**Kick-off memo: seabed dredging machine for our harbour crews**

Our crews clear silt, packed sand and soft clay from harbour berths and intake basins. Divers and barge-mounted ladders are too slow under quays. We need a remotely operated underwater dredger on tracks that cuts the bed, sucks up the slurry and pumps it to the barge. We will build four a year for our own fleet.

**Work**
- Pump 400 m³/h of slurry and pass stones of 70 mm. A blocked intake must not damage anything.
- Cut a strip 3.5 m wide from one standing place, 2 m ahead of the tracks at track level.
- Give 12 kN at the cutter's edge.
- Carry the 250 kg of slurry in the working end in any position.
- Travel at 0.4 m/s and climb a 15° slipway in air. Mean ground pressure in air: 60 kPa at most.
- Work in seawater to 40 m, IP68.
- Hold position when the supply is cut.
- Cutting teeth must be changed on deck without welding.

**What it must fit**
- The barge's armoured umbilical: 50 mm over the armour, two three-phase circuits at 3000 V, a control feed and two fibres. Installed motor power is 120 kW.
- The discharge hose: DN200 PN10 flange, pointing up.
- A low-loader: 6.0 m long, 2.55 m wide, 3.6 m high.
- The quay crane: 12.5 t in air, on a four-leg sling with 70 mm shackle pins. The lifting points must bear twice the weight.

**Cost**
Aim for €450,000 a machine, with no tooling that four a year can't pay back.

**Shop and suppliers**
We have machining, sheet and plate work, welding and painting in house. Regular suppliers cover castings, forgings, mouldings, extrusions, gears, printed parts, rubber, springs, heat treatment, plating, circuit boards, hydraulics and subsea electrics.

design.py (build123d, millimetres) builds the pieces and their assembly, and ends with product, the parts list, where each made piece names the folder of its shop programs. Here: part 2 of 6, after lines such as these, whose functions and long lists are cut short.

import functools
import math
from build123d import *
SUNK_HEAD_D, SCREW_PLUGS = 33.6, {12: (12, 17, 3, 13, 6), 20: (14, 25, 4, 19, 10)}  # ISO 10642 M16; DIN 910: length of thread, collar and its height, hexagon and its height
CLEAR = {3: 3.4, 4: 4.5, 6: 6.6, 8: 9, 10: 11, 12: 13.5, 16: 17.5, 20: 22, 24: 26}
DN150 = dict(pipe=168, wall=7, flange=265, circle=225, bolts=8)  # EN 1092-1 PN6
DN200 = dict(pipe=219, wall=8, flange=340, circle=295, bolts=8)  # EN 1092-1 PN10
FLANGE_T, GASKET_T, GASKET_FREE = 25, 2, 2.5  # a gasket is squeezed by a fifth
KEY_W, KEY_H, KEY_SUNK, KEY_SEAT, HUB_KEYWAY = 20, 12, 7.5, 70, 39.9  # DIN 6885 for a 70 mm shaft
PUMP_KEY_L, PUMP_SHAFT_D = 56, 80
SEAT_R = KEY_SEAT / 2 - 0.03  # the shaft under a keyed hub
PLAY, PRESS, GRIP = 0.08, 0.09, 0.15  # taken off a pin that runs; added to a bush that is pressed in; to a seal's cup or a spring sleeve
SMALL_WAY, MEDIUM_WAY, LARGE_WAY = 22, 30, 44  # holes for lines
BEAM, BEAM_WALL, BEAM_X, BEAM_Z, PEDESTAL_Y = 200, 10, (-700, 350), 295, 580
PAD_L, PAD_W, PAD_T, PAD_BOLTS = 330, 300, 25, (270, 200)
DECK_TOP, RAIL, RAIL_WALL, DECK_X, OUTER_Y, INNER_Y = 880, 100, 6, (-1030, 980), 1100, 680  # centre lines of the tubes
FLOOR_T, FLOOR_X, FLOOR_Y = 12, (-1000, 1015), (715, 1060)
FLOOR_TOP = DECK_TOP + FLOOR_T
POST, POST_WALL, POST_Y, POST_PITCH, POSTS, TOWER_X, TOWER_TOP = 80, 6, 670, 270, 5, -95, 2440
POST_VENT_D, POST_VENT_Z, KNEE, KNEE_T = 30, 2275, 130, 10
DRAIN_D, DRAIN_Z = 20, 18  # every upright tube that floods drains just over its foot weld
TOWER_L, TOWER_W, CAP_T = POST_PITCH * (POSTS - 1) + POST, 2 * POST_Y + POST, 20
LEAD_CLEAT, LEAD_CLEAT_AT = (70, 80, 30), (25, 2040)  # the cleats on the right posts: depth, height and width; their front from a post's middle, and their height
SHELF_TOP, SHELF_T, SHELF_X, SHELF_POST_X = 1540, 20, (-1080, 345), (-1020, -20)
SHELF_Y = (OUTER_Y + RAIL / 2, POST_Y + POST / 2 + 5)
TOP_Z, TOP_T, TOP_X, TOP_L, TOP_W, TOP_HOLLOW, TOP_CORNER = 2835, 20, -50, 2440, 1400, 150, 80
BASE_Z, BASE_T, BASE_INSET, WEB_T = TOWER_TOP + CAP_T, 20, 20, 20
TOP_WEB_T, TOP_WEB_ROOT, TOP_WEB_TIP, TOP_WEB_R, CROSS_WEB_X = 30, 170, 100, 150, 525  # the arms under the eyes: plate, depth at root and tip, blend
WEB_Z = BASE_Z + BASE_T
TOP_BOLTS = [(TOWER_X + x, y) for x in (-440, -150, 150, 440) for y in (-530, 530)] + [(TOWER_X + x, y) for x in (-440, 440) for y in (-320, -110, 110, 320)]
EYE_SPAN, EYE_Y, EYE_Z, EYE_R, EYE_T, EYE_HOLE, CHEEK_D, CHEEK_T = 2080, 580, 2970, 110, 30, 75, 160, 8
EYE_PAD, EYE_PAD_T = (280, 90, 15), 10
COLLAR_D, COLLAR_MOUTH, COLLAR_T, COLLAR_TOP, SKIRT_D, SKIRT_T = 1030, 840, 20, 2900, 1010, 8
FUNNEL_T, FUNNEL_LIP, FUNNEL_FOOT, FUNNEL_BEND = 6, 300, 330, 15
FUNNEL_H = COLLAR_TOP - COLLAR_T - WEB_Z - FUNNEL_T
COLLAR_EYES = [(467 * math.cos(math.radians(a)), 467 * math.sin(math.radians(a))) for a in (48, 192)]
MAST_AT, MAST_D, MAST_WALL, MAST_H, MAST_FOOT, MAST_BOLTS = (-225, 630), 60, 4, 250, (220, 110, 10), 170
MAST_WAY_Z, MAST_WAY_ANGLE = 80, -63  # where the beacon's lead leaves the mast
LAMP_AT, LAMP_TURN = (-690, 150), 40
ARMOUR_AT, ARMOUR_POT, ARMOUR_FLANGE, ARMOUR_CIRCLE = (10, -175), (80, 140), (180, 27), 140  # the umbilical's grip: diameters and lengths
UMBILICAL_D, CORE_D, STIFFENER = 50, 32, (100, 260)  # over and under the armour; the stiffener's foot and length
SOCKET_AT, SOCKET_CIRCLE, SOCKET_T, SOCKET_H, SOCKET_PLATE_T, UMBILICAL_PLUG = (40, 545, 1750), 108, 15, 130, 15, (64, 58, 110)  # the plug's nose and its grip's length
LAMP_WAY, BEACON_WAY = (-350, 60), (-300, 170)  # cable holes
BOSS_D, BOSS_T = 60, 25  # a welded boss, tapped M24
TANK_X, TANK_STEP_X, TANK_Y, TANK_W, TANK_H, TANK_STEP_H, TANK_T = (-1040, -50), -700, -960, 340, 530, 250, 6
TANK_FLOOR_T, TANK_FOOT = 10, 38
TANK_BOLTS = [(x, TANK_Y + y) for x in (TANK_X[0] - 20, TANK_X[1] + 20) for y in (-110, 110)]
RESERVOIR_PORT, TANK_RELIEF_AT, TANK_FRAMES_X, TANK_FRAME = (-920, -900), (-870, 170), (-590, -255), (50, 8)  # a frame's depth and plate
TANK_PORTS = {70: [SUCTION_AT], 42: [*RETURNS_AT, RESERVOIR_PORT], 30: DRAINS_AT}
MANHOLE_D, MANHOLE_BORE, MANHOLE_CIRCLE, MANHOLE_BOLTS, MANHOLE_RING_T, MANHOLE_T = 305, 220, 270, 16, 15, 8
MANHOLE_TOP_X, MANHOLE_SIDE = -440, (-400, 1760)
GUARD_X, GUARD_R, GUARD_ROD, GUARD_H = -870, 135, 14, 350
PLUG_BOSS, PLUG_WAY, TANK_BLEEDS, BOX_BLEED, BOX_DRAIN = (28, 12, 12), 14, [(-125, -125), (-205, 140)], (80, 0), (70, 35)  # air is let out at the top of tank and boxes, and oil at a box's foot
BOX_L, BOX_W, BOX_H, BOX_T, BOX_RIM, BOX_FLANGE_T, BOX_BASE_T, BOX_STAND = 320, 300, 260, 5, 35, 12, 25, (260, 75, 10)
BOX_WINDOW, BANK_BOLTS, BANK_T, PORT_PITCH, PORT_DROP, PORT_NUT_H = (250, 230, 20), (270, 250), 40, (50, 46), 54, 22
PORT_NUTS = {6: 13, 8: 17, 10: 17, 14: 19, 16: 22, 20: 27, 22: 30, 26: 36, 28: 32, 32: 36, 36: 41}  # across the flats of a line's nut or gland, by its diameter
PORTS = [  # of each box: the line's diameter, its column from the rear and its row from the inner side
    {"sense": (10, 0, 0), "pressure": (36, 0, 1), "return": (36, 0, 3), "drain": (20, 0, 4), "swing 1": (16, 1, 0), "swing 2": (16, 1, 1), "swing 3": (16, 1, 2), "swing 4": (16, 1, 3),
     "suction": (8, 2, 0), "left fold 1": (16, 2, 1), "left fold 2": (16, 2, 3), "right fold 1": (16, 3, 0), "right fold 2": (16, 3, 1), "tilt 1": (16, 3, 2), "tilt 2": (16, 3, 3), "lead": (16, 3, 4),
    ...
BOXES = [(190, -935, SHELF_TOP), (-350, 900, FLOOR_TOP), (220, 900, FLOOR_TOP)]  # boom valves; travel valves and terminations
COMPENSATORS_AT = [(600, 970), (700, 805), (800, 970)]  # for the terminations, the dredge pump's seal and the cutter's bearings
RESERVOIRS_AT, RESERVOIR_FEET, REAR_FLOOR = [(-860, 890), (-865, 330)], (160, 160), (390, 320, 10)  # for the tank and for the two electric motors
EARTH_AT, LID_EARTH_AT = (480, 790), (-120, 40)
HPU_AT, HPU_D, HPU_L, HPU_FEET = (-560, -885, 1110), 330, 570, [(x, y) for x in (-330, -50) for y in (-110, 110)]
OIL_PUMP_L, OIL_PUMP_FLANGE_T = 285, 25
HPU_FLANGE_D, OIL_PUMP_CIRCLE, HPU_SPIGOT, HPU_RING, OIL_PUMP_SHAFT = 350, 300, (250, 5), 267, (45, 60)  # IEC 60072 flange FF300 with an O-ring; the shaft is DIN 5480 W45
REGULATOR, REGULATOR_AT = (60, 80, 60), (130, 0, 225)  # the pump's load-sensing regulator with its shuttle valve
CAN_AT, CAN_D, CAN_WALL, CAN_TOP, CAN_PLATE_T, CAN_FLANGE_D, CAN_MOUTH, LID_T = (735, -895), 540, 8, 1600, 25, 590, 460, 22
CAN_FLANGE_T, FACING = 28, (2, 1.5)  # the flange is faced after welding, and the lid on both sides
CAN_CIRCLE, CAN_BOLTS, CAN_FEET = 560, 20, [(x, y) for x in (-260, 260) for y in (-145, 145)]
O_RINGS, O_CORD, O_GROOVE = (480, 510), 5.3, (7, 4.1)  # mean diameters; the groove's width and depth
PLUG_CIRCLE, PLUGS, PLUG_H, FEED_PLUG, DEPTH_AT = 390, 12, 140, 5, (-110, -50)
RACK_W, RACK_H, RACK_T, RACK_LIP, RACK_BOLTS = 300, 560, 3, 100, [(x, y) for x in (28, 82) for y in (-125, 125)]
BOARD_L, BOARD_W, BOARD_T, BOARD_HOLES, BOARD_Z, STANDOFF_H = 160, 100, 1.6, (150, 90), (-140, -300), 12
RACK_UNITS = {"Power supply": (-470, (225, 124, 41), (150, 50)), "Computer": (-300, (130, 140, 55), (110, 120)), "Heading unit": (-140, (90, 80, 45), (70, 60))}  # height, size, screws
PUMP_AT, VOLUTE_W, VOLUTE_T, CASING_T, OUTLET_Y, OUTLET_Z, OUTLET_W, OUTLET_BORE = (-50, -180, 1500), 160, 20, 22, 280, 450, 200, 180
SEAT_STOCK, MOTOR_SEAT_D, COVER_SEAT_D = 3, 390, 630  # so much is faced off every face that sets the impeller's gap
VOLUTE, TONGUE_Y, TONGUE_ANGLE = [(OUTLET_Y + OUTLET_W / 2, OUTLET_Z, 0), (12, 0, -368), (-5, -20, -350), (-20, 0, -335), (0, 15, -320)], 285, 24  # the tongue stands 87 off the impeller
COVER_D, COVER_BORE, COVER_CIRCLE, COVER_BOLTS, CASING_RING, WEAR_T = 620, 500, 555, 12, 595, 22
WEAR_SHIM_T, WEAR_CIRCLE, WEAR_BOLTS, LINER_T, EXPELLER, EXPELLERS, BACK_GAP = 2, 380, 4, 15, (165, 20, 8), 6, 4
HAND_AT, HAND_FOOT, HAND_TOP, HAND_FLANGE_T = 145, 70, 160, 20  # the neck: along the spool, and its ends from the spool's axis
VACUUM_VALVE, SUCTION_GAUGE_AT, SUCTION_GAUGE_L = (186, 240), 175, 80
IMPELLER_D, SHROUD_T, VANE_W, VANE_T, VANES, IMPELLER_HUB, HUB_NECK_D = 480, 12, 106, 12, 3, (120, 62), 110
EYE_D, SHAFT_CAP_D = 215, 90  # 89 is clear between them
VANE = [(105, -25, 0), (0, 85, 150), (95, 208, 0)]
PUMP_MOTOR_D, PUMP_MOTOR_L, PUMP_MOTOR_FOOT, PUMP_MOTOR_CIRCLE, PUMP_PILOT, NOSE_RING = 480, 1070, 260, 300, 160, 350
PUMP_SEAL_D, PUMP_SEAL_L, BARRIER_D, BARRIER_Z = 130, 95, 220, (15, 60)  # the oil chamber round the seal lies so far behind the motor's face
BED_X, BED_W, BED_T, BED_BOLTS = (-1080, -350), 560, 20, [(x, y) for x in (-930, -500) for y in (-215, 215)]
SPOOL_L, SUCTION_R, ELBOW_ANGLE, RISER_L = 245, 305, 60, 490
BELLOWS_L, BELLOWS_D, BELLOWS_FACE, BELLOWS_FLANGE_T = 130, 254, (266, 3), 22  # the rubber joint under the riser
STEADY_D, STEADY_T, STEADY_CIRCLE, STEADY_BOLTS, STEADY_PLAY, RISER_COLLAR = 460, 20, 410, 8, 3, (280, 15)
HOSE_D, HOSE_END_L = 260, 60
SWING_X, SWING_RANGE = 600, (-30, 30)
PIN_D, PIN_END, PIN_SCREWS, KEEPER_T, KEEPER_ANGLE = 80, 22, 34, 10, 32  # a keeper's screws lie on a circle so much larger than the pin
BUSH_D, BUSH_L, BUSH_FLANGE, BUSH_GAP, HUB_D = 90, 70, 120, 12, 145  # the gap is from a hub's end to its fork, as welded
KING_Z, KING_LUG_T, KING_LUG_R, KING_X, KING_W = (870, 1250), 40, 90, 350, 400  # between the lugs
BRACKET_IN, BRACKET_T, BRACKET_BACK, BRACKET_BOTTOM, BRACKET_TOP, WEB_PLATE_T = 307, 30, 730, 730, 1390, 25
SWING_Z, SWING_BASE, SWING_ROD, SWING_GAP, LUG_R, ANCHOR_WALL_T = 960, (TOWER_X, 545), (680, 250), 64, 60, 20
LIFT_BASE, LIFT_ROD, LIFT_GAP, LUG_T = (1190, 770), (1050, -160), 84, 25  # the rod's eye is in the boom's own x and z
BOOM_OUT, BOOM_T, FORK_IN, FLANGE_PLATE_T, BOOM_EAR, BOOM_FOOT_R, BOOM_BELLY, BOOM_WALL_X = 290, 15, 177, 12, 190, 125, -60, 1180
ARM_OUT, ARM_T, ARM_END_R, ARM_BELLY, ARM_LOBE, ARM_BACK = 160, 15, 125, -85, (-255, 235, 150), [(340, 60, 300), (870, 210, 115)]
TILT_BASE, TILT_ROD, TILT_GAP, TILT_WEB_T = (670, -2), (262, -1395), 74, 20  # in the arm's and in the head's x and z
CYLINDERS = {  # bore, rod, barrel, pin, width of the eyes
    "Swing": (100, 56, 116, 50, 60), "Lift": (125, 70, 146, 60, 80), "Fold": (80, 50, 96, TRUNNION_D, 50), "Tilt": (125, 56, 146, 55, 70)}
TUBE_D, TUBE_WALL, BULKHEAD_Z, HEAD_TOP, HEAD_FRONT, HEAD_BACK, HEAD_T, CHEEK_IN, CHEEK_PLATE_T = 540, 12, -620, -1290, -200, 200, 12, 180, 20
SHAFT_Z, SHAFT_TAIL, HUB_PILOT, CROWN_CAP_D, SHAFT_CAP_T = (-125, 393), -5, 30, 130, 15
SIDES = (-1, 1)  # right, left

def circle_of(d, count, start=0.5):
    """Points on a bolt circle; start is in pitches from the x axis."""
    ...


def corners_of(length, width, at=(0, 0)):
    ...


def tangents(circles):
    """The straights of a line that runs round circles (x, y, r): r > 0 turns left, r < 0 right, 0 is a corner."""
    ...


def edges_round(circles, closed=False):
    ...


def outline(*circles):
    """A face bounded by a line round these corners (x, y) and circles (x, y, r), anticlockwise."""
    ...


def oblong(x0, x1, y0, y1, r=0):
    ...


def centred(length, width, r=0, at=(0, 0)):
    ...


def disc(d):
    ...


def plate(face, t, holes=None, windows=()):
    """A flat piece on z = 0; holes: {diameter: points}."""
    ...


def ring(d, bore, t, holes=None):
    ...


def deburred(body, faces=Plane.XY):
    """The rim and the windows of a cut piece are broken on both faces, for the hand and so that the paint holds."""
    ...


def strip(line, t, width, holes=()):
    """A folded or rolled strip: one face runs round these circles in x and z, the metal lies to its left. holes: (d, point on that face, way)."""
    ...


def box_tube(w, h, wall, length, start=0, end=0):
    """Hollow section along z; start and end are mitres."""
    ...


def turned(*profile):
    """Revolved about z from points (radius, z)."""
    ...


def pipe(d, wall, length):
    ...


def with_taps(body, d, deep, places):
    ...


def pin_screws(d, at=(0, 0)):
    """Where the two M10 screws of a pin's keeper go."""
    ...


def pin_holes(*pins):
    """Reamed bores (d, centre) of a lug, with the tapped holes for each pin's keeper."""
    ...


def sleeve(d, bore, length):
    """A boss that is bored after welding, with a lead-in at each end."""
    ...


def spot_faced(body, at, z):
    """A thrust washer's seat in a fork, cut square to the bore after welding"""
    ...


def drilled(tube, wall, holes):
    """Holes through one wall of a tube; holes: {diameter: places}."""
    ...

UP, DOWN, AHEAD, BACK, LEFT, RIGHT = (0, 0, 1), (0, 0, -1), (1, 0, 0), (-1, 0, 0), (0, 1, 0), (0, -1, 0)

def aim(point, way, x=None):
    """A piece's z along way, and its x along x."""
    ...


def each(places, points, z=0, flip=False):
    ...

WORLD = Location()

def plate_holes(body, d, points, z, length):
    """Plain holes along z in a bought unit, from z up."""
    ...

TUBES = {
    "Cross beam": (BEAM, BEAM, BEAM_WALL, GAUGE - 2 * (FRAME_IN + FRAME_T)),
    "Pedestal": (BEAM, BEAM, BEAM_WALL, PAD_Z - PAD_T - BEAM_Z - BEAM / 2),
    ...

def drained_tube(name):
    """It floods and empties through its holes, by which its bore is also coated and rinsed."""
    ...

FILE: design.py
# ================================================================ deck and tower
def make_deck_pad():
    return plate(centred(PAD_L, PAD_W, 20), PAD_T, {20: corners_of(*PAD_BOLTS)})


def make_outer_rail():
    return box_tube(*TUBES["Outer rail"])


def make_rear_rail():
    return box_tube(*TUBES["Rear rail"])


def make_front_rail():
    return box_tube(*TUBES["Front rail"])


def make_inner_rail():
    return box_tube(*TUBES["Inner rail"])


def make_wing_tube():
    return box_tube(*TUBES["Wing tube"])


def make_cross_tube():
    return box_tube(*TUBES["Cross tube"])


def make_king_beam():
    return box_tube(*TUBES["King beam"])


def make_keel_tube():
    return box_tube(*TUBES["Keel tube"])


def make_king_post():
    return drained_tube("King post")


def make_tower_post():
    return drained_tube("Tower post")


def make_lead_cleat():
    """Holds the leads of lamp and beacon to a post; x points away from it."""
    deep, high, wide = LEAD_CLEAT
    face = outline((0, -high / 2), (deep - 20, 20 - high / 2, 20), (deep - 20, high / 2 - 20, 20), (0, high / 2))
    return plate(face, wide, windows=[outline((46, -10, 6), (34, 10, 8))])


def make_tower_side_tube():
    return box_tube(*TUBES["Tower side tube"])


def make_tower_end_tube():
    return box_tube(*TUBES["Tower end tube"])


def make_tower_slat():
    return box_tube(*TUBES["Tower slat"])


def make_shelf_post():
    return box_tube(*TUBES["Shelf post"])


def make_shelf_rail():
    return box_tube(*TUBES["Shelf rail"])


def make_shelf_knee():
    return plate(outline((0, 0), (0, -KNEE), (15, -KNEE), (KNEE, -15), (KNEE, 0)), KNEE_T)


def make_bed_post():
    return box_tube(*TUBES["Bed post"])


def shifted(points, by):
    return [(x + by[0], y + by[1]) for x, y in points]


def make_right_floor():
    slots = [centred(50, 230, 20, (x, HPU_AT[1])) for x in (-490, -400, -310, -220, -130)] + [centred(300, 150, 30, (220, -860))]
    return deburred(plate(oblong(*FLOOR_X, -FLOOR_Y[1], -FLOOR_Y[0], 10), FLOOR_T, {CLEAR[12]: shifted(HPU_FEET, HPU_AT), 12: shifted(CAN_FEET, CAN_AT)}, slots))


def reservoir_holes(at):
    return {60: [at], CLEAR[12]: corners_of(*RESERVOIR_FEET, at)}


def make_left_floor():
    return deburred(plate(oblong(*FLOOR_X, *FLOOR_Y, 10), FLOOR_T, {30: COMPENSATORS_AT, **reservoir_holes(RESERVOIRS_AT[0]), 8: [EARTH_AT]}, [centred(*BOX_WINDOW, box) for box in BOXES[1:]]))


def make_rear_floor():
    return plate(centred(*REAR_FLOOR), FLOOR_T, reservoir_holes((0, 0)))


def make_shelf():
    ports = {d + 30: points for d, points in TANK_PORTS.items()}
    return deburred(plate(oblong(*SHELF_X, -SHELF_Y[0], -SHELF_Y[1], 10), SHELF_T, {12: TANK_BOLTS, **ports}, [centred(*BOX_WINDOW, BOXES[0])]))


RISER_AT = (PUMP_AT[0], PUMP_AT[1] + OUTLET_Y)


def make_tower_cap():
    return deburred(plate(centred(TOWER_L, TOWER_W, 20, (TOWER_X, 0)), CAP_T, {CLEAR[20]: TOP_BOLTS}, [centred(720, 900, 80, (TOWER_X, 0))]))


def make_motor_bed():
    return deburred(plate(oblong(*BED_X, -BED_W / 2, BED_W / 2, 20), BED_T, {CLEAR[20]: BED_BOLTS}, [centred(300, 260, 40, (sum(BED_X) / 2, 0))]))


def make_lower_king_lug():
    face = KING_X + BEAM / 2 - SWING_X
    body = plate(outline((face, -KING_W / 2), (0, 0, KING_LUG_R), (face, KING_W / 2)), KING_LUG_T, {PIN_D: [(0, 0)]})
    return spot_faced(body, (0, 0), KING_LUG_T)


def make_upper_king_lug():
    back, half = KING_X - BEAM / 2 - SWING_X, KING_W / 2
    body = plate(outline((back + 18, -half + 18, 18), (back + BEAM, -half), (0, 0, KING_LUG_R), (back + BEAM, half), (back + 18, half - 18, 18)), KING_LUG_T, {PIN_D: [(0, 0)], 60: [(KING_X - SWING_X, 0)]})
    return with_taps(spot_faced(body, (0, 0), 0), 10, 18, each([WORLD], pin_screws(PIN_D), KING_LUG_T))


def make_anchor_wall():
    """Lies on the inner rail and three posts, which share a swing cylinder's 165 kN"""
    half = [(POST_PITCH - 25, DECK_TOP - RAIL + 12), (POST_PITCH - 25, DECK_TOP + 10), (POST_PITCH + 28, DECK_TOP + 10), (POST_PITCH + 28, SWING_Z + 70)]
    return plate(outline(*half, *((-x, z) for x, z in reversed(half))), ANCHOR_WALL_T)


def make_swing_anchor():
    reach = POST_Y - POST / 2 - ANCHOR_WALL_T - SWING_BASE[1]
    return plate(outline((reach, -90), (reach, 90), (0, 0, LUG_R)), WEB_PLATE_T, pin_holes((CYLINDERS["Swing"][3], (0, 0))))


def make_screw_boss():
    return ring(BOSS_D, 24, BOSS_T)


# ================================================================ top
SOCKET_HOLES, ARMOUR_HOLES, STEADY_HOLES = circle_of(SOCKET_CIRCLE, 4), circle_of(ARMOUR_CIRCLE, 4), circle_of(STEADY_CIRCLE, STEADY_BOLTS)


def make_top_base():
    holes = {20: TOP_BOLTS, DN200["flange"] + 20: [RISER_AT], 16: shifted(STEADY_HOLES, RISER_AT) + shifted(ARMOUR_HOLES, ARMOUR_AT), ARMOUR_POT[0] + 1: [ARMOUR_AT], SMALL_WAY: [LAMP_WAY, BEACON_WAY]}
    return deburred(plate(centred(TOWER_L - 2 * BASE_INSET, TOWER_W - 2 * BASE_INSET, 20, (TOWER_X, 0)), BASE_T, holes))


def make_top_web():
    """Its arms carry the eyes. On a four-leg sling at twice the weight, 92 kN on the right front eye give 222 MPa in the blend."""
    top, foot, tip = TOP_Z - TOP_T, TOWER_L / 2 - BASE_INSET - 10, EYE_SPAN / 2 + EYE_R
    rear, front = ([(TOWER_X + s * foot, WEB_Z), (TOWER_X + s * (foot + TOP_WEB_R), top - TOP_WEB_ROOT - TOP_WEB_R, -TOP_WEB_R), (TOP_X + s * tip, top - TOP_WEB_TIP), (TOP_X + s * tip, top)] for s in SIDES)
    return deburred(plate(outline(*front, *reversed(rear)), TOP_WEB_T))


def make_top_cross_web():
    return plate(oblong(TOP_WEB_T / 2 - EYE_Y, EYE_Y - TOP_WEB_T / 2, 0, TOP_Z - TOP_T - WEB_Z), WEB_T, windows=[centred(200, 120, 50, (y, 160)) for y in (-330, 330)])


def make_top_rib():
    return deburred(plate(oblong(0, 85, 0, TOP_Z - TOP_T - WEB_Z), WEB_T))


def make_top_plate():
    x, y, r, hollow = TOP_L / 2 - TOP_CORNER, TOP_W / 2 - TOP_CORNER, TOP_CORNER, 1100
    far = TOP_L / 2 - TOP_HOLLOW + hollow
    face = outline(*((TOP_X + a, b, c) for a, b, c in [(-x, -y, r), (x, -y, r), (far, 0, -hollow), (x, y, r), (-x, y, r), (-far, 0, -hollow)]))
    return deburred(plate(face, TOP_T, {COLLAR_MOUTH + 40: [(TOWER_X, 0)], 12: [(MAST_AT[0] + s * MAST_BOLTS / 2, MAST_AT[1]) for s in SIDES], DRAIN_D: [MAST_AT], 16: [LAMP_AT]}))


def make_eye_pad():
    return deburred(plate(centred(*EYE_PAD), EYE_PAD_T, windows=[centred(2 * EYE_R + 11, EYE_T)]))


def make_lifting_eye():
    return deburred(plate(outline((-EYE_R - 5, TOP_Z - EYE_Z), (EYE_R + 5, TOP_Z - EYE_Z), (0, 0, EYE_R)), EYE_T, {EYE_HOLE: [(0, 0)]}))


def make_eye_cheek():
    return deburred(ring(CHEEK_D, EYE_HOLE, CHEEK_T))


FUNNEL = [(FUNNEL_LIP, 0, 0), (FUNNEL_FOOT - FUNNEL_BEND, FUNNEL_BEND, FUNNEL_BEND), (COLLAR_MOUTH / 2 + 2, FUNNEL_H, 0)]  # its inner face


def make_funnel():
    outer = [(r, z, bend + FUNNEL_T) for r, z, bend in FUNNEL]
    ends = [Edge.make_line(tangents(FUNNEL)[k][k], tangents(outer)[k][k]) for k in (0, -1)]
    section = Plane.XZ * Face(Wire(edges_round(FUNNEL) + edges_round(outer) + ends))
    with BuildPart() as funnel:
        revolve(section, axis=Axis.Z)
    return funnel.part


def make_collar_skirt():
    return pipe(SKIRT_D, SKIRT_T, COLLAR_TOP - COLLAR_T - TOP_Z)


def make_collar():
    return deburred(ring(COLLAR_D, COLLAR_MOUTH, COLLAR_T, {16: COLLAR_EYES}))


def make_mast_foot():
    return plate(centred(*MAST_FOOT[:2], 15), MAST_FOOT[2], {30: [(0, 0)], CLEAR[12]: [(s * MAST_BOLTS / 2, 0) for s in SIDES]})


MAST_WAY = Rot(0, 0, MAST_WAY_ANGLE) * aim((MAST_D / 2, 0, MAST_WAY_Z), AHEAD)


def make_mast_tube():
    return drilled(pipe(MAST_D, MAST_WALL, MAST_H), MAST_WALL, {SMALL_WAY: [MAST_WAY]})


def make_beacon():
    """An acoustic beacon; its transducer stands in a cage."""
    body = turned((0, -24), (12, -24), (12, 0), (40, 0), (40, 25), (24, 25), (24, 85), (42, 85), (42, 100), (0, 100))
    with BuildPart() as beacon:
        add(body)
        with Locations((0, 0, 55)), PolarLocations(34, 4):
            Box(8, 16, 60)
    return beacon.part


def make_top_lamp():
    post = turned((0, -19), (8, -19), (8, 0), (30, 0), (30, 12), (16, 12), (16, 60), (0, 60))
    lamp = turned((0, -100), (22, -100), (22, -70), (34, -60), (34, 50), (44, 60), (44, 100), (36, 100), (36, 94), (0, 94))
    with BuildPart() as unit:
        add(post)
        with Locations(Pos(0, 0, 80) * Rot(0, 90, 0)):
            add(lamp)
    return unit.part


def make_armour_grip():
    """The umbilical's armour wires are cast into its pot, so the top takes all of the pull; the core goes on slack"""
    (pot, deep), (flange, t), core = ARMOUR_POT, ARMOUR_FLANGE, CORE_D / 2 + 0.5
    body = turned((core, -deep), (pot / 2 - 5, -deep), (pot / 2, 5 - deep), (pot / 2, 0), (flange / 2, 0), (flange / 2, t), (UMBILICAL_D / 2, t), (UMBILICAL_D / 2, 0), (core, 0))
    return plate_holes(body, CLEAR[16], ARMOUR_HOLES, 0, t)


def make_bend_stiffener():
    (foot, length), r = STIFFENER, UMBILICAL_D / 2
    return turned((r, 0), (foot / 2, 0), (foot / 2, 30), (r + 4, length), (r, length))


def make_socket_plate():
    """Between two left posts"""
    half, wall = POST_PITCH / 2 + POST / 4, POST_Y - POST / 2 - SOCKET_AT[1]
    return plate(outline((half, wall), (-half, wall), (-half, wall - 20), (0, 0, 80), (half, wall - 20)), SOCKET_PLATE_T, {50: [(0, 0)], 10: SOCKET_HOLES})


def make_umbilical_socket():
    """Three phases for each motor, earth, the control feed and two fibres"""
    body = turned((0, -19), (24.5, -19), (24.5, 0), (68, 0), (68, SOCKET_T), (40, SOCKET_T), (40, SOCKET_H), (32, SOCKET_H), (32, 70), (0, 70))
    return plate_holes(body, CLEAR[10], SOCKET_HOLES, 0, SOCKET_T)


def make_umbilical_plug():
    """Its locking sleeve screws into the socket"""
    d, nose, length = UMBILICAL_PLUG
    return turned((0, -nose), (d / 2, -nose), (d / 2, 0), (d / 2 + 6, 0), (d / 2 + 6, 50), (CORE_D / 2 + 4, length), (0, length))


# ================================================================ oil tank
def tank_line(inset=0):
    """The tank's outer face in x and z, from the front foot over the top to the rear foot."""
    (x0, x1), r, floor = TANK_X, 3 * TANK_T, TANK_FLOOR_T
    return [(x1 - inset, floor, 0), (x1 - r, TANK_H - r, r - inset), (TANK_STEP_X + r, TANK_H - r, r - inset),
            (TANK_STEP_X - r + TANK_T, TANK_STEP_H + r - TANK_T, TANK_T - r - inset), (x0 + r, TANK_STEP_H - r, r - inset), (x0 + inset, floor, 0)]


TANK_HOLES = [(MANHOLE_BORE, (MANHOLE_TOP_X, 0, TANK_H), UP), (30, (GUARD_X, 0, TANK_STEP_H), UP), *((PLUG_WAY, (*at, TANK_H), UP) for at in TANK_BLEEDS)]


def make_tank_wrapper():
    return deburred(strip(tank_line(), TANK_T, TANK_W, TANK_HOLES), Plane.XZ)


def make_plug_boss():
    return ring(*PLUG_BOSS)


def make_tank_face():
    return deburred(plate(outline(*tank_line(TANK_T)), TANK_T, {MANHOLE_BORE: [(MANHOLE_SIDE[0], MANHOLE_SIDE[1] - SHELF_TOP)]}))


def make_tank_back():
    return plate(outline(*tank_line(TANK_T)), TANK_T, {30: [TANK_RELIEF_AT]})


def make_tank_frame():
    """Two stiffen face, top and back; air passes their cut corners."""
    half, high, deep, snipe = TANK_W / 2 - TANK_T, TANK_H - TANK_T - TANK_FLOOR_T, TANK_FRAME[0], 12
    right = [(half - deep, 0), (half, 0), (half, high - snipe), (half - snipe, high)]
    inside = [(s * (half - deep - 40), high - deep - 40, -40) for s in SIDES]
    return plate(outline(*right, *((-y, z) for y, z in reversed(right)), *inside), TANK_FRAME[1])


def make_tank_relief():
    """Lets oil out if the reservoir is overfilled"""
    body = turned((0, 0), (8, 0), (8, -24), (12, -24), (12, 0), (17, 0), (17, 65), (8, 65), (8, 55), (0, 55))
    with BuildPart() as valve:
        add(body)
        with BuildSketch():
            RegularPolygon(18, 6, major_radius=False)
        extrude(amount=20)
    return valve.part


def make_tank_floor():
    return deburred(plate(oblong(TANK_X[0] - TANK_FOOT, TANK_X[1] + TANK_FOOT, TANK_Y - TANK_W / 2 - 8, TANK_Y + TANK_W / 2 + 8, 10), TANK_FLOOR_T, {CLEAR[12]: TANK_BOLTS, **TANK_PORTS}))


MANHOLE_HOLES = circle_of(MANHOLE_CIRCLE, MANHOLE_BOLTS)


def make_manhole_ring():
    return ring(MANHOLE_D, MANHOLE_BORE, MANHOLE_RING_T, {8: MANHOLE_HOLES})


def make_manhole_gasket():
    return ring(MANHOLE_D, MANHOLE_BORE, GASKET_FREE, {CLEAR[8]: MANHOLE_HOLES})


def make_manhole_cover():
    return deburred(plate(disc(MANHOLE_D), MANHOLE_T, {CLEAR[8]: MANHOLE_HOLES, PLUG_WAY: [(0, 0)]}))


def make_guard_ring():
    with BuildPart() as hoop:
        Torus(GUARD_R, GUARD_ROD / 2)
    return hoop.part


def make_guard_stay():
    return plate(disc(GUARD_ROD), GUARD_H - GUARD_ROD / 2)


def make_compensator():
    """A sprung diaphragm that keeps the oil 0.5 bar over the sea."""
    return turned((0, -24), (12, -24), (12, 0), (35, 0), (35, 30), (62, 40), (62, 130), (90, 130), (90, 150), (80, 150), (80, 240), (66, 256), (0, 256))


def make_reservoir():
    """A larger one: on the tank for the 6 litres of the cylinders' rods and 3 of warmth, on the electric motors for 2.7 litres of warming and 1.4 of cooling"""
    return plate_holes(turned((0, 0), (140, 0), (140, 210), (152, 210), (152, 240), (140, 240), (140, 410), (120, 430), (0, 430)), 12, corners_of(*RESERVOIR_FEET), 0, 24)


def tank_fitting(port, d, length):
    """A socket that is welded in over a port, with the element that is screwed onto it"""
    return turned((0, 0), (port / 2 + 8, 0), (port / 2 + 8, 30), (d / 2, 30), (d / 2, length), (0, length))


def make_suction_strainer():
    return tank_fitting(70, 110, 220)


def make_return_filter():
    return tank_fitting(42, 80, 260)


def make_drain_socket():
    return tank_fitting(30, 36, 50)


def make_reservoir_socket():
    return tank_fitting(42, 50, 50)


# ================================================================ oil-filled boxes
def hood_line(inset=0):
    r = 3 * BOX_T
    return [(BOX_L / 2 - inset, 0, 0), (BOX_L / 2 - r, BOX_H - r, r - inset), (r - BOX_L / 2, BOX_H - r, r - inset), (inset - BOX_L / 2, 0, 0)]


BOX_OUTLINE = (BOX_L + 2 * BOX_RIM, BOX_W + 2 * BOX_RIM, 15)
BOX_HOLES = [((BOX_L + BOX_RIM + 3) * (i / 5 - 0.5), (BOX_W + BOX_RIM + 3) * (j / 5 - 0.5)) for i in range(6) for j in range(6) if i in (0, 5) or j in (0, 5)]
BOX_MOUTH = (BOX_L - 2 * BOX_T, BOX_W - 2 * BOX_T, 8)


def make_box_wrapper():
    return deburred(strip(hood_line(), BOX_T, BOX_W, [(PLUG_WAY, (*BOX_BLEED, BOX_H), UP)]), Plane.XZ)


def make_box_side():
    return deburred(plate(outline(*hood_line(BOX_T)), BOX_T, {PLUG_WAY: [BOX_DRAIN]}))


def make_box_flange():
    return deburred(plate(centred(*BOX_OUTLINE), BOX_FLANGE_T, {CLEAR[8]: BOX_HOLES}, [centred(*BOX_MOUTH)]))


def make_box_gasket():
    return plate(centred(*BOX_OUTLINE), GASKET_FREE, {CLEAR[8]: BOX_HOLES}, [centred(*BOX_MOUTH)])


def make_box_base():
    """The bank's screws stand in the oil, so their holes are blind."""
    return with_taps(plate(centred(*BOX_OUTLINE), BOX_BASE_T, {8: BOX_HOLES}, [centred(*BOX_WINDOW)]), 10, 16, each([WORLD], corners_of(*BANK_BOLTS), BOX_BASE_T))


def bank_plate(t, windows=()):
    return plate(centred(BANK_BOLTS[0] + 30, BANK_BOLTS[1] + 30, 10), t, {CLEAR[10]: corners_of(*BANK_BOLTS)}, windows)


def make_bank_gasket():
    return bank_plate(GASKET_FREE, [centred(*BOX_WINDOW)])


def make_box_stand():
    return plate(oblong(-BOX_STAND[0] / 2, BOX_STAND[0] / 2, 0, BOX_STAND[1]), BOX_STAND[2])


def port_at(box, name):
    _, column, row = PORTS[box][name]
    return PORT_PITCH[0] * (column - 2), math.copysign(PORT_PITCH[1], BOXES[box][1]) * (row - 2)


def bank(box, sections, coils):
    """Sections on a port plate that seals the box's window. The lines' nuts stand below the box's base, where a spanner reaches them"""
    foot = bank_plate(BANK_T)
    with BuildPart() as unit:
        add(foot)
        with BuildSketch():
            for name, (d, _, _) in PORTS[box].items():
                with Locations(port_at(box, name)):
                    Circle(d / 2)
        extrude(amount=-PORT_DROP)
        with BuildSketch(Plane.XY.offset(-PORT_DROP)):
            for name, (d, _, _) in PORTS[box].items():
                with Locations(port_at(box, name)):
                    RegularPolygon(PORT_NUTS[d] / 2, 6, major_radius=False)
        extrude(amount=PORT_NUT_H)
        with Locations((0, 0, BANK_T)), GridLocations(40, 0, sections, 1):
            Box(38, 120, 130, align=(Align.CENTER, Align.CENTER, Align.MIN))
        with BuildSketch(Plane.XY.offset(BANK_T + 130)):
            with GridLocations(40, 70, sections, 2):
                Circle(17)
        extrude(amount=coils)
    return unit.part


def make_boom_valves():
    return bank(0, 5, 70)


def make_travel_valves():
    return bank(1, 2, 70)


def make_terminations():
    return bank(2, 6, 30)


# ================================================================ power unit: z along its shaft, y up
def face_groove(d, z, way=-1):
    """The corners of an O-ring's groove in a face at z, from the outside in."""
    return [((d + s * O_GROOVE[0]) / 2, z + way * k * O_GROOVE[1]) for s, k in ((1, 0), (1, 1), (-1, 1), (-1, 0))]

def make_power_motor():
    """Its recess centres the pump. Inside the O-ring the spline runs in the pump's case oil."""
    r, drop, flange = HPU_D / 2, HPU_AT[2] - FLOOR_TOP, HPU_FLANGE_D / 2
    (recess, step), (socket, floor) = ((d / 2, -deep - 1) for d, deep in (HPU_SPIGOT, OIL_PUMP_SHAFT))
    body = turned((0, -HPU_L), (r - 40, -HPU_L), (r, 30 - HPU_L), (r, -35), (flange, -35), (flange, 0), *face_groove(HPU_RING + O_CORD - O_GROOVE[0], 0), (recess, 0), (recess, step), (socket, step), (socket, floor), (0, floor))
    with BuildPart() as motor:
        add(body)
        with BuildSketch(*(Plane.XY.offset(x - 25) for x in sorted({x for x, _ in HPU_FEET}))):
            Polygon((-135, -drop), (135, -drop), (135, 30 - drop), (100, -100), (-100, -100), (-135, 30 - drop), align=None)
        extrude(amount=50)
        with Locations(*(aim((y, -drop, x), RIGHT) for x, y in HPU_FEET)):
            Hole(6, 24)
    return plate_holes(motor.part, 16, circle_of(OIL_PUMP_CIRCLE, 4), -30, 30)


def make_oil_pump():
    """Its shaft is drawn without its teeth"""
    (spigot, step), (shaft, tip), flange = *((d / 2 - 0.015, -length) for d, length in (HPU_SPIGOT, OIL_PUMP_SHAFT)), HPU_FLANGE_D / 2
    body = turned((0, tip), (shaft, tip), (shaft, step), (spigot - 1, step), (spigot, step + 1), (spigot, 0), (flange, 0), (flange, OIL_PUMP_FLANGE_T), (115, OIL_PUMP_FLANGE_T),
                  (115, 60), (130, 60), (130, 85), (118, 85), (118, 150), (130, 150), (130, 175), (110, 175), (110, OIL_PUMP_L - 25), (90, OIL_PUMP_L), (0, OIL_PUMP_L))
    with BuildPart() as pump:
        add(body)
        with Locations((0, 0, 100)), PolarLocations(126, 8, 22.5):
            Cylinder(7, 180)
        with Locations(REGULATOR_AT):
            Box(*REGULATOR)
    return plate_holes(pump.part, CLEAR[16], circle_of(OIL_PUMP_CIRCLE, 4), 0, OIL_PUMP_FLANGE_T)


# ================================================================ electronics canister
CAN_HOLES, PLUG_HOLES = circle_of(CAN_CIRCLE, CAN_BOLTS), circle_of(PLUG_CIRCLE, PLUGS, 0)
LIFTING_HOLES, SIGNAL_HOLES = circle_of(CAN_CIRCLE, 2, 0), PLUG_HOLES[:FEED_PLUG] + PLUG_HOLES[FEED_PLUG + 1:]
CAN_SHELL_L = CAN_TOP - FLOOR_TOP - CAN_PLATE_T - CAN_FLANGE_T


def make_canister_bottom():
    rim, (a, b, c, d) = (0, 0, CAN_D / 2 + 15), ((*foot, 20) for foot in CAN_FEET)
    return deburred(plate(outline(a, rim, c, d, rim, b), CAN_PLATE_T, {CLEAR[12]: CAN_FEET}))


def make_canister_shell():
    return pipe(CAN_D, CAN_WALL, CAN_SHELL_L)


def make_canister_flange():
    blank = deburred(ring(CAN_FLANGE_D, CAN_MOUTH, CAN_FLANGE_T, {12: CAN_HOLES}))
    with BuildPart() as flange:
        add(blank)
        with BuildSketch(Plane.XY.offset(CAN_FLANGE_T)):
            for d in reversed(O_RINGS):
                Circle((d + O_GROOVE[0]) / 2)
                Circle((d - O_GROOVE[0]) / 2, mode=Mode.SUBTRACT)
        extrude(amount=-O_GROOVE[1], mode=Mode.SUBTRACT)
    return flange.part


def make_canister_lid():
    """Two threads outside the O-rings jack it off its flange, and then take eye bolts to lift it."""
    holes = {CLEAR[12]: CAN_HOLES, 12: [*LIFTING_HOLES, DEPTH_AT], 20: SIGNAL_HOLES, 24: [PLUG_HOLES[FEED_PLUG]]}
    lid = with_taps(deburred(plate(disc(CAN_FLANGE_D), LID_T, holes)), 6, 11, each([WORLD], RACK_BOLTS, flip=True))
    return with_taps(lid, 8, 12.5, each([WORLD], [LID_EARTH_AT], flip=True))


def connector(d):
    """A bulkhead socket with its keyed plug and locking sleeve."""
    r = d / 2
    return turned((0, -LID_T), (r, -LID_T), (r, 0), (r + 11, 0), (r + 11, 18), (r + 6, 18), (r + 6, 35), (r + 12, 35), (r + 12, 85), (r + 5, 90), (r + 5, 120), (r, PLUG_H), (0, PLUG_H))


def make_lid_connector():
    return connector(20)


def make_feed_connector():
    return connector(24)


DEPTH_GAUGE_L = 70


def make_depth_gauge():
    """Screwed in under the lid; its port is open to the sea"""
    body = turned((2, -12), (6, -12), (6, 0), (11, 0), (11, DEPTH_GAUGE_L), (0, DEPTH_GAUGE_L), (0, 0), (2, 0))
    with BuildPart() as gauge:
        add(body)
        with BuildSketch():
            RegularPolygon(12, 6, major_radius=False)
        extrude(amount=10)
    return gauge.part


RACK_LINE = [(RACK_LIP, 0, 0), (2 * RACK_T, -2 * RACK_T, 2 * RACK_T), (0, -RACK_H, 0)]
RACK_HOLES = [*((CLEAR[6], (x, y, 0), (0, 0, 1)) for x, y in RACK_BOLTS), *((30, (0, y, -60), (1, 0, 0)) for y in (-110, 110)),
              *((3, (0, y, z), (1, 0, 0)) for z0 in BOARD_Z for y, z in corners_of(*BOARD_HOLES, (0, z0))),
              *((CLEAR[4], (0, y, z), (1, 0, 0)) for z0, _, screws in RACK_UNITS.values() for y, z in corners_of(*screws, (0, z0)))]


def make_rack():
    """Hangs from the lid: boards in front, units behind"""
    return strip(RACK_LINE, RACK_T, RACK_W, RACK_HOLES)


def make_rack_cheek():
    """With one at each edge, the rack is a channel that doesn't swing"""
    t = RACK_T
    return plate(outline((t, -4 * t), (t, -RACK_H), (25, -RACK_H), (RACK_LIP, -30), (RACK_LIP, -t), (4 * t, -t)), t)


def rack_unit(name):
    _, (length, width, high), screws = RACK_UNITS[name]
    return plate_holes(plate(centred(length, width, 3), high), 4, corners_of(*screws), 0, 8)


def make_power_supply():
    return rack_unit("Power supply")


def make_computer():
    return rack_unit("Computer")


def make_heading_unit():
    return rack_unit("Heading unit")


def make_valve_board():
    return plate(centred(BOARD_L, BOARD_W), BOARD_T, {3.2: corners_of(*BOARD_HOLES)})


# ================================================================ dredge pump: z along its shaft from the volute's middle, x to the left, y up
TONGUE_X = OUTLET_Y - OUTLET_W / 2 - VOLUTE_T
MOTOR_FACE, SHROUD_Z = -VOLUTE_W / 2 - CASING_T, LINER_T + BACK_GAP + EXPELLER[2] - VOLUTE_W / 2
IMPELLER_Z, CASING_HOLES, WEAR_HOLES = 2 - VOLUTE_W / 2, circle_of(PUMP_MOTOR_CIRCLE, 8), circle_of(WEAR_CIRCLE, WEAR_BOLTS)


def casing_plate(holes, seat, z):
    """The seats for motor and cover are faced after welding, parallel and 204 apart."""
    rim = VOLUTE_T + 18
    face = outline((OUTLET_Y + OUTLET_W / 2 + rim, OUTLET_Z), (TONGUE_X - 18, OUTLET_Z), (TONGUE_X - 58, OUTLET_Z - 35, -40), *((x, y, rim - r) for x, y, r in reversed(VOLUTE[1:4])))
    blank = plate(face, CASING_T + SEAT_STOCK, holes)
    with BuildPart() as part:
        add(blank)
        with Locations((0, 0, z)):
            Cylinder(seat / 2, 2 * SEAT_STOCK, mode=Mode.SUBTRACT)
    return part.part


def make_casing_back():
    return casing_plate({PUMP_PILOT: [(0, 0)], CLEAR[16]: CASING_HOLES}, MOTOR_SEAT_D, 0)


def make_back_liner():
    """Goes in through the cover's opening and keeps the seal in; its screws lie flush."""
    blank = ring(COVER_BORE - 4, IMPELLER_HUB[0] + 3, LINER_T)
    with BuildPart() as liner:
        add(blank)
        with Locations(*each([WORLD], CASING_HOLES, LINER_T)):
            CounterSinkHole(CLEAR[16] / 2, SUNK_HEAD_D / 2, counter_sink_angle=90)
    return liner.part


def make_casing_front():
    return casing_plate({COVER_BORE: [(0, 0)], 16: circle_of(COVER_CIRCLE, COVER_BOLTS)}, COVER_SEAT_D, CASING_T + SEAT_STOCK)


def volute_line():
    x, y, r = VOLUTE[4]
    angle = math.radians(TONGUE_ANGLE)  # the last bend ends on the tongue
    end = Vector(x - r * math.sin(angle), y - r * math.cos(angle))
    run = (TONGUE_X - end.X - VOLUTE_T * math.sin(angle)) / math.cos(angle)
    return [*VOLUTE, (end.X + run * math.cos(angle), end.Y - run * math.sin(angle), 0)]


def make_volute():
    return strip(volute_line(), VOLUTE_T, VOLUTE_W)


def make_volute_tongue():
    return plate(oblong(TONGUE_Y, OUTLET_Z, -VOLUTE_W / 2, VOLUTE_W / 2), VOLUTE_T)


def flange_holes(size):
    return circle_of(size["circle"], size["bolts"])


def bore_of(size):
    return size["pipe"] - 2 * size["wall"]


def make_outlet_flange():
    """Its bore lies inside the casing plates' outer faces."""
    return ring(DN200["flange"], OUTLET_BORE, FLANGE_T, {20: flange_holes(DN200)})


def make_pipe_flange():
    return ring(DN200["flange"], bore_of(DN200), FLANGE_T, {CLEAR[20]: flange_holes(DN200)})


def make_pipe_gasket():
    return ring(DN200["flange"], bore_of(DN200), GASKET_FREE, {CLEAR[20]: flange_holes(DN200)})


def make_riser_bellows():
    """Gives 10 each way, along and across, so the steady bolts up without straining the pump. Its ends are its gaskets"""
    (face, t), bore, neck, half = BELLOWS_FACE, bore_of(DN200) / 2, DN200["pipe"] / 2, BELLOWS_L / 2
    end, arch = half + GASKET_FREE - GASKET_T, half - t - BELLOWS_FLANGE_T - 2
    with BuildPart() as bellows:
        with BuildSketch(Plane.XZ):
            with BuildLine():
                for s in SIDES:
                    Polyline((bore, s * (arch - 3)), (bore, s * end), (face / 2, s * end), (face / 2, s * (half - t)), (neck, s * (half - t)), (neck, s * arch))
                ThreePointArc((neck, -arch), (BELLOWS_D / 2, 0), (neck, arch))
                ThreePointArc((bore, 3 - arch), (BELLOWS_D / 2 - DN200["wall"], 0), (bore, arch - 3))
            make_face()
        revolve(axis=Axis.Z)
    return bellows.part


def make_bellows_flange():
    return ring(DN200["flange"], DN200["pipe"], BELLOWS_FLANGE_T, {CLEAR[20]: flange_holes(DN200)})


def make_riser():
    return pipe(DN200["pipe"], DN200["wall"], RISER_L)


def make_discharge_flange():
    """DN200 PN10. Its bolts are screwed tight from below, and stand as studs for the hose to the surface."""
    return ring(DN200["flange"], bore_of(DN200), FLANGE_T, {20: flange_holes(DN200)})


def make_riser_collar():
    return ring(RISER_COLLAR[0], DN200["pipe"] + 0.4, RISER_COLLAR[1])


def make_riser_steady():
    """Half of the plate between the riser's collars, which carries the riser and leads that hose's pull into the top, past the pump."""
    blank = ring(STEADY_D, DN200["pipe"] + STEADY_PLAY, STEADY_T, {CLEAR[16]: STEADY_HOLES})
    with BuildPart() as steady:
        add(blank)
        split(bisect_by=Plane.ZX.offset(1), keep=Keep.TOP)
    return steady.part


def make_pump_cover():
    """Faced after welding, it lies metal to metal on the casing; an O-ring seals outside the bolts."""
    bore, rim = bore_of(DN200) / 2, COVER_D / 2
    body = turned((bore, 0), *reversed(face_groove(CASING_RING, 0, 1)), (rim, 0), (rim, CASING_T), (bore, CASING_T))
    return plate_holes(body, CLEAR[16], circle_of(COVER_CIRCLE, COVER_BOLTS) + WEAR_HOLES, 0, CASING_T)


def make_wear_plate():
    """Faced on both sides and bolted to the cover, which it centres in the casing."""
    return ring(COVER_BORE - 1, bore_of(DN200), WEAR_T, {16: WEAR_HOLES})


def make_wear_shim():
    """A pack, made up at fitting in steps of 0.5 to set the impeller's front gap to 1; more are added as it wears."""
    return ring(IMPELLER_D, bore_of(DN200), WEAR_SHIM_T, {CLEAR[16]: WEAR_HOLES})


HAND_BORE, HAND_HOLES = bore_of(DN150), flange_holes(DN150)
HAND_PLACE, GAUGE_PLACE = aim((0, 0, HAND_AT), LEFT), aim((-DN200["pipe"] / 2, 0, SUCTION_GAUGE_AT), BACK)


def make_suction_spool():
    """Its hand hole carries the vacuum valve; with that off, stones and rags are taken from the impeller's eye."""
    tube = drilled(pipe(DN200["pipe"], DN200["wall"], SPOOL_L), DN200["wall"], {PLUG_WAY: [GAUGE_PLACE]})
    with BuildPart() as spool:
        add(tube)
        with BuildSketch(Plane(HAND_PLACE)):
            Circle(HAND_BORE / 2)
        extrude(amount=DN200["pipe"], mode=Mode.SUBTRACT)
    return spool.part


def make_hand_hole_neck():
    """Coped to sit on the spool, whose axis is y."""
    tube = Pos(0, 0, HAND_FOOT) * pipe(DN150["pipe"], DN150["wall"], HAND_TOP - HAND_FOOT)
    with BuildPart() as neck:
        add(tube)
        Cylinder(DN200["pipe"] / 2, SPOOL_L, rotation=(90, 0, 0), mode=Mode.SUBTRACT)
    return neck.part


def make_hand_hole_flange():
    return ring(DN150["flange"], HAND_BORE, HAND_FLANGE_T, {16: HAND_HOLES})


def make_hand_hole_gasket():
    return ring(DN150["flange"], HAND_BORE, GASKET_FREE, {CLEAR[16]: HAND_HOLES})


def make_vacuum_valve():
    """If the mouth is blocked, its sprung disc opens at 0.6 bar and lets the sea in at the top: 540 m3/h at 0.8 bar, more than the pump draws."""
    (d, high), bore, flange = VACUUM_VALVE, HAND_BORE / 2, DN150["flange"] / 2
    body = turned((bore, 0), (flange, 0), (flange, HAND_FLANGE_T), (d / 2, HAND_FLANGE_T), (d / 2, high - 50), (bore + 8, high - 30), (bore + 8, high), (bore - 2, high),
                  (bore - 2, high - 60), (0, high - 60), (0, high - 70), (bore, high - 70))
    with BuildPart() as valve:
        add(body)
        with Locations((0, 0, high - 10)), PolarLocations(0, 3):
            Box(HAND_BORE, 5, 12)
    return plate_holes(valve.part, CLEAR[16], HAND_HOLES, 0, HAND_FLANGE_T)


def make_suction_gauge():
    """Its diaphragm lies flush, so that sand doesn't choke it"""
    nose = PLUG_BOSS[2] + DN200["wall"]
    body = turned((0, -nose), (6, -nose), (6, 0), (12, 0), (12, SUCTION_GAUGE_L - 15), (7, SUCTION_GAUGE_L), (0, SUCTION_GAUGE_L))
    with BuildPart() as gauge:
        add(body)
        with BuildSketch():
            RegularPolygon(13.5, 6, major_radius=False)
        extrude(amount=10)
    return gauge.part


def elbow(radius):
    """A butt-weld bend, EN 10253: it starts up z and turns toward x."""
    with BuildPart() as bend:
        with BuildSketch():
            Circle(DN200["pipe"] / 2)
            Circle(bore_of(DN200) / 2, mode=Mode.SUBTRACT)
        revolve(axis=Axis((radius, 0, 0), LEFT), revolution_arc=ELBOW_ANGLE)
    return bend.part


def past_elbow(radius):
    return Pos(radius, 0, 0) * Rot(0, ELBOW_ANGLE, 0) * Pos(-radius, 0, 0)


def make_suction_elbow():
    return elbow(SUCTION_R)


def make_hose_end():
    """The flange and nipple that are built into each end of the arched hose."""
    bore = bore_of(DN200) / 2
    body = turned((bore, 0), (DN200["flange"] / 2, 0), (DN200["flange"] / 2, FLANGE_T), (HOSE_D / 2, FLANGE_T), (HOSE_D / 2, HOSE_END_L), (bore, HOSE_END_L))
    return plate_holes(body, 20, flange_holes(DN200), 0, FLANGE_T)


def with_keyseats(body, length, places):
    with BuildPart() as shaft:
        add(body)
        with BuildSketch(*map(Plane, places)):
            SlotOverall(length, KEY_W)
        extrude(amount=KEY_H, mode=Mode.SUBTRACT)
    return shaft.part


def key_place(z):
    return aim((KEY_SEAT / 2 - KEY_SUNK, 0, z), AHEAD, UP)


def make_impeller_hub():
    """The back shroud lies on its shoulder. After welding the impeller is bored, faced from this hub's end, and balanced."""
    d, length = IMPELLER_HUB
    body = sleeve(d, KEY_SEAT, length)
    with BuildPart() as hub:
        add(body)
        with BuildSketch(Plane.XY.offset(SHROUD_Z - IMPELLER_Z)):
            Circle(d / 2)
            Circle(HUB_NECK_D / 2, mode=Mode.SUBTRACT)
        extrude(amount=length, mode=Mode.SUBTRACT)
        Box(HUB_KEYWAY, KEY_W, length, align=(Align.MIN, Align.CENTER, Align.MIN), mode=Mode.SUBTRACT)
    return hub.part


def make_back_shroud():
    return ring(IMPELLER_D, HUB_NECK_D + 0.4, SHROUD_T)


def make_front_shroud():
    return ring(IMPELLER_D, EYE_D, SHROUD_T)


def make_vane():
    return strip(VANE, VANE_T, VANE_W)


def make_expeller_rib():
    """On the impeller's back, these fling the sand out and bring the pressure at the seal down to the sea's."""
    return plate(oblong(IMPELLER_D / 2 - 5 - EXPELLER[0], IMPELLER_D / 2 - 5, -EXPELLER[1] / 2, EXPELLER[1] / 2), EXPELLER[2])


def make_shaft_cap():
    return ring(SHAFT_CAP_D, CLEAR[24], SHAFT_CAP_T)


def make_pump_motor():
    """Its nose holds the seal, in a chamber of barrier oil."""
    r, face, back, pilot = PUMP_MOTOR_D / 2, MOTOR_FACE, MOTOR_FACE - PUMP_MOTOR_L, PUMP_PILOT / 2 - 0.05
    seat, floor, (near, far) = PUMP_SEAL_D / 2, face + CASING_T - PUMP_SEAL_L, (face - z for z in BARRIER_Z)
    nose = [(pilot, face), (pilot, face + CASING_T - 1), (seat, face + CASING_T - 1), (seat, near), (BARRIER_D / 2, near), (BARRIER_D / 2, far), (seat, far), (seat, floor), (40, floor)]
    body = turned((0, back), (r - 70, back), (r - 10, back + 50), (r + 12, back + 50), (r + 12, back + 85), (r, back + 85), (r, face - 200), (r + 12, face - 200), (r + 12, face - 165),
                  (190, face - 120), (190, face), *face_groove(NOSE_RING, face), *nose, (40, face - 220), (131, face - 220), (131, back + 170), (40, back + 170), (40, back + 60), (0, back + 60))
    with BuildPart() as motor:
        add(body)
        with BuildSketch(*(Plane.XY.offset(x - PUMP_AT[0] - 45) for x in sorted({x for x, _ in BED_BOLTS}))):
            Polygon((-250, -PUMP_MOTOR_FOOT), (250, -PUMP_MOTOR_FOOT), (250, -215), (170, -140), (-170, -140), (-250, -215), align=None)
        extrude(amount=90)
        with Locations((0, r + 25, back + 260)):
            Box(200, 110, 220)  # terminal box
        with Locations(*(aim((y, -PUMP_MOTOR_FOOT, x - PUMP_AT[0]), RIGHT) for x, y in BED_BOLTS)):
            Hole(10, 36)
    return plate_holes(motor.part, 16, CASING_HOLES, face - 32, 32)


PUMP_KEY_Z, PUMP_NOSE = IMPELLER_Z + IMPELLER_HUB[1] / 2, IMPELLER_Z + IMPELLER_HUB[1] - 2


def make_pump_rotor():
    face, back = MOTOR_FACE, MOTOR_FACE - PUMP_MOTOR_L
    body = turned((0, back + 61), (39.96, back + 61), (39.96, back + 170.2), (130, back + 170.2), (130, face - 220.2), (39.96, face - 220.2), (39.96, IMPELLER_Z), (SEAT_R, IMPELLER_Z),
                  (SEAT_R, PUMP_NOSE), (12, PUMP_NOSE), (12, PUMP_NOSE - 45), (0, PUMP_NOSE - 45))
    return with_keyseats(body, PUMP_KEY_L, [key_place(PUMP_KEY_Z)])


def make_pump_seal():
    return ring(PUMP_SEAL_D + PRESS, PUMP_SHAFT_D, PUMP_SEAL_L)


# ================================================================ pins, bushes and cylinders
KING_TUBE_L = KING_Z[1] - KING_Z[0] - 2 * BUSH_GAP
BRACKET_OUT, FORK_OUT, WRIST_OUT = BRACKET_IN + BRACKET_T, BOOM_OUT + 10, CHEEK_IN + CHEEK_PLATE_T + 15
PINS = {  # diameter, length between the lugs' outer faces
    "King pin": (PIN_D, KING_Z[1] - KING_Z[0] + 2 * KING_LUG_T), "Foot pin": (PIN_D, 2 * BRACKET_OUT), "Elbow pin": (PIN_D, 2 * FORK_OUT), "Wrist pin": (PIN_D, 2 * WRIST_OUT),
    "Swing pin": (CYLINDERS["Swing"][3], SWING_GAP + 2 * WEB_PLATE_T), "Lift base pin": (CYLINDERS["Lift"][3], 2 * BRACKET_OUT), "Lift rod pin": (CYLINDERS["Lift"][3], LIFT_GAP + 2 * LUG_T),
    "Tilt base pin": (CYLINDERS["Tilt"][3], 2 * ARM_OUT + 10), "Tilt rod pin": (CYLINDERS["Tilt"][3], TILT_GAP + 2 * LUG_T)}


KEEPER_SLOT, KEEPER_EDGE = KEEPER_T + 0.5, {80: 30, 60: 22, 55: 20, 50: 18}  # the slot's floor, from the pin's axis


def pin_profile(name):
    """From the tip, which stands 4 proud, to the end that is kept; z = 0 is the lug's face."""
    d, length = PINS[name]
    r = (d - PLAY) / 2
    return [(r - 2, -length - 4), (r, -length), (r, PIN_END - 1), (r - 1, PIN_END)]


def pin(name):
    d, profile = PINS[name][0], pin_profile(name)
    body = turned((0, profile[0][1]), *profile, (0, PIN_END))
    with BuildPart() as part:
        add(body)
        with BuildSketch(Plane.YZ):
            with Locations((KEEPER_EDGE[d] + d / 2, KEEPER_T / 2)):
                RectangleRounded(d, KEEPER_SLOT, 0.5)
        extrude(amount=d, both=True, mode=Mode.SUBTRACT)
    return part.part


def keeper(d):
    """Lies in the pin's slot, so that the pin can neither turn nor walk."""
    screws = pin_screws(d)
    (x, y), edge = screws[1], KEEPER_EDGE[d] + 0.2
    return plate(outline((-x - 15, edge), (x + 15, edge), (x, y, 15), (-x, y, 15)), KEEPER_T, {CLEAR[10]: screws})


def make_main_keeper():
    return keeper(PIN_D)


def make_swing_keeper():
    return keeper(CYLINDERS["Swing"][3])


def make_lift_keeper():
    return keeper(CYLINDERS["Lift"][3])


def make_tilt_keeper():
    return keeper(CYLINDERS["Tilt"][3])


def make_king_pin():
    return pin("King pin")


def make_foot_pin():
    return pin("Foot pin")


def make_elbow_pin():
    return pin("Elbow pin")
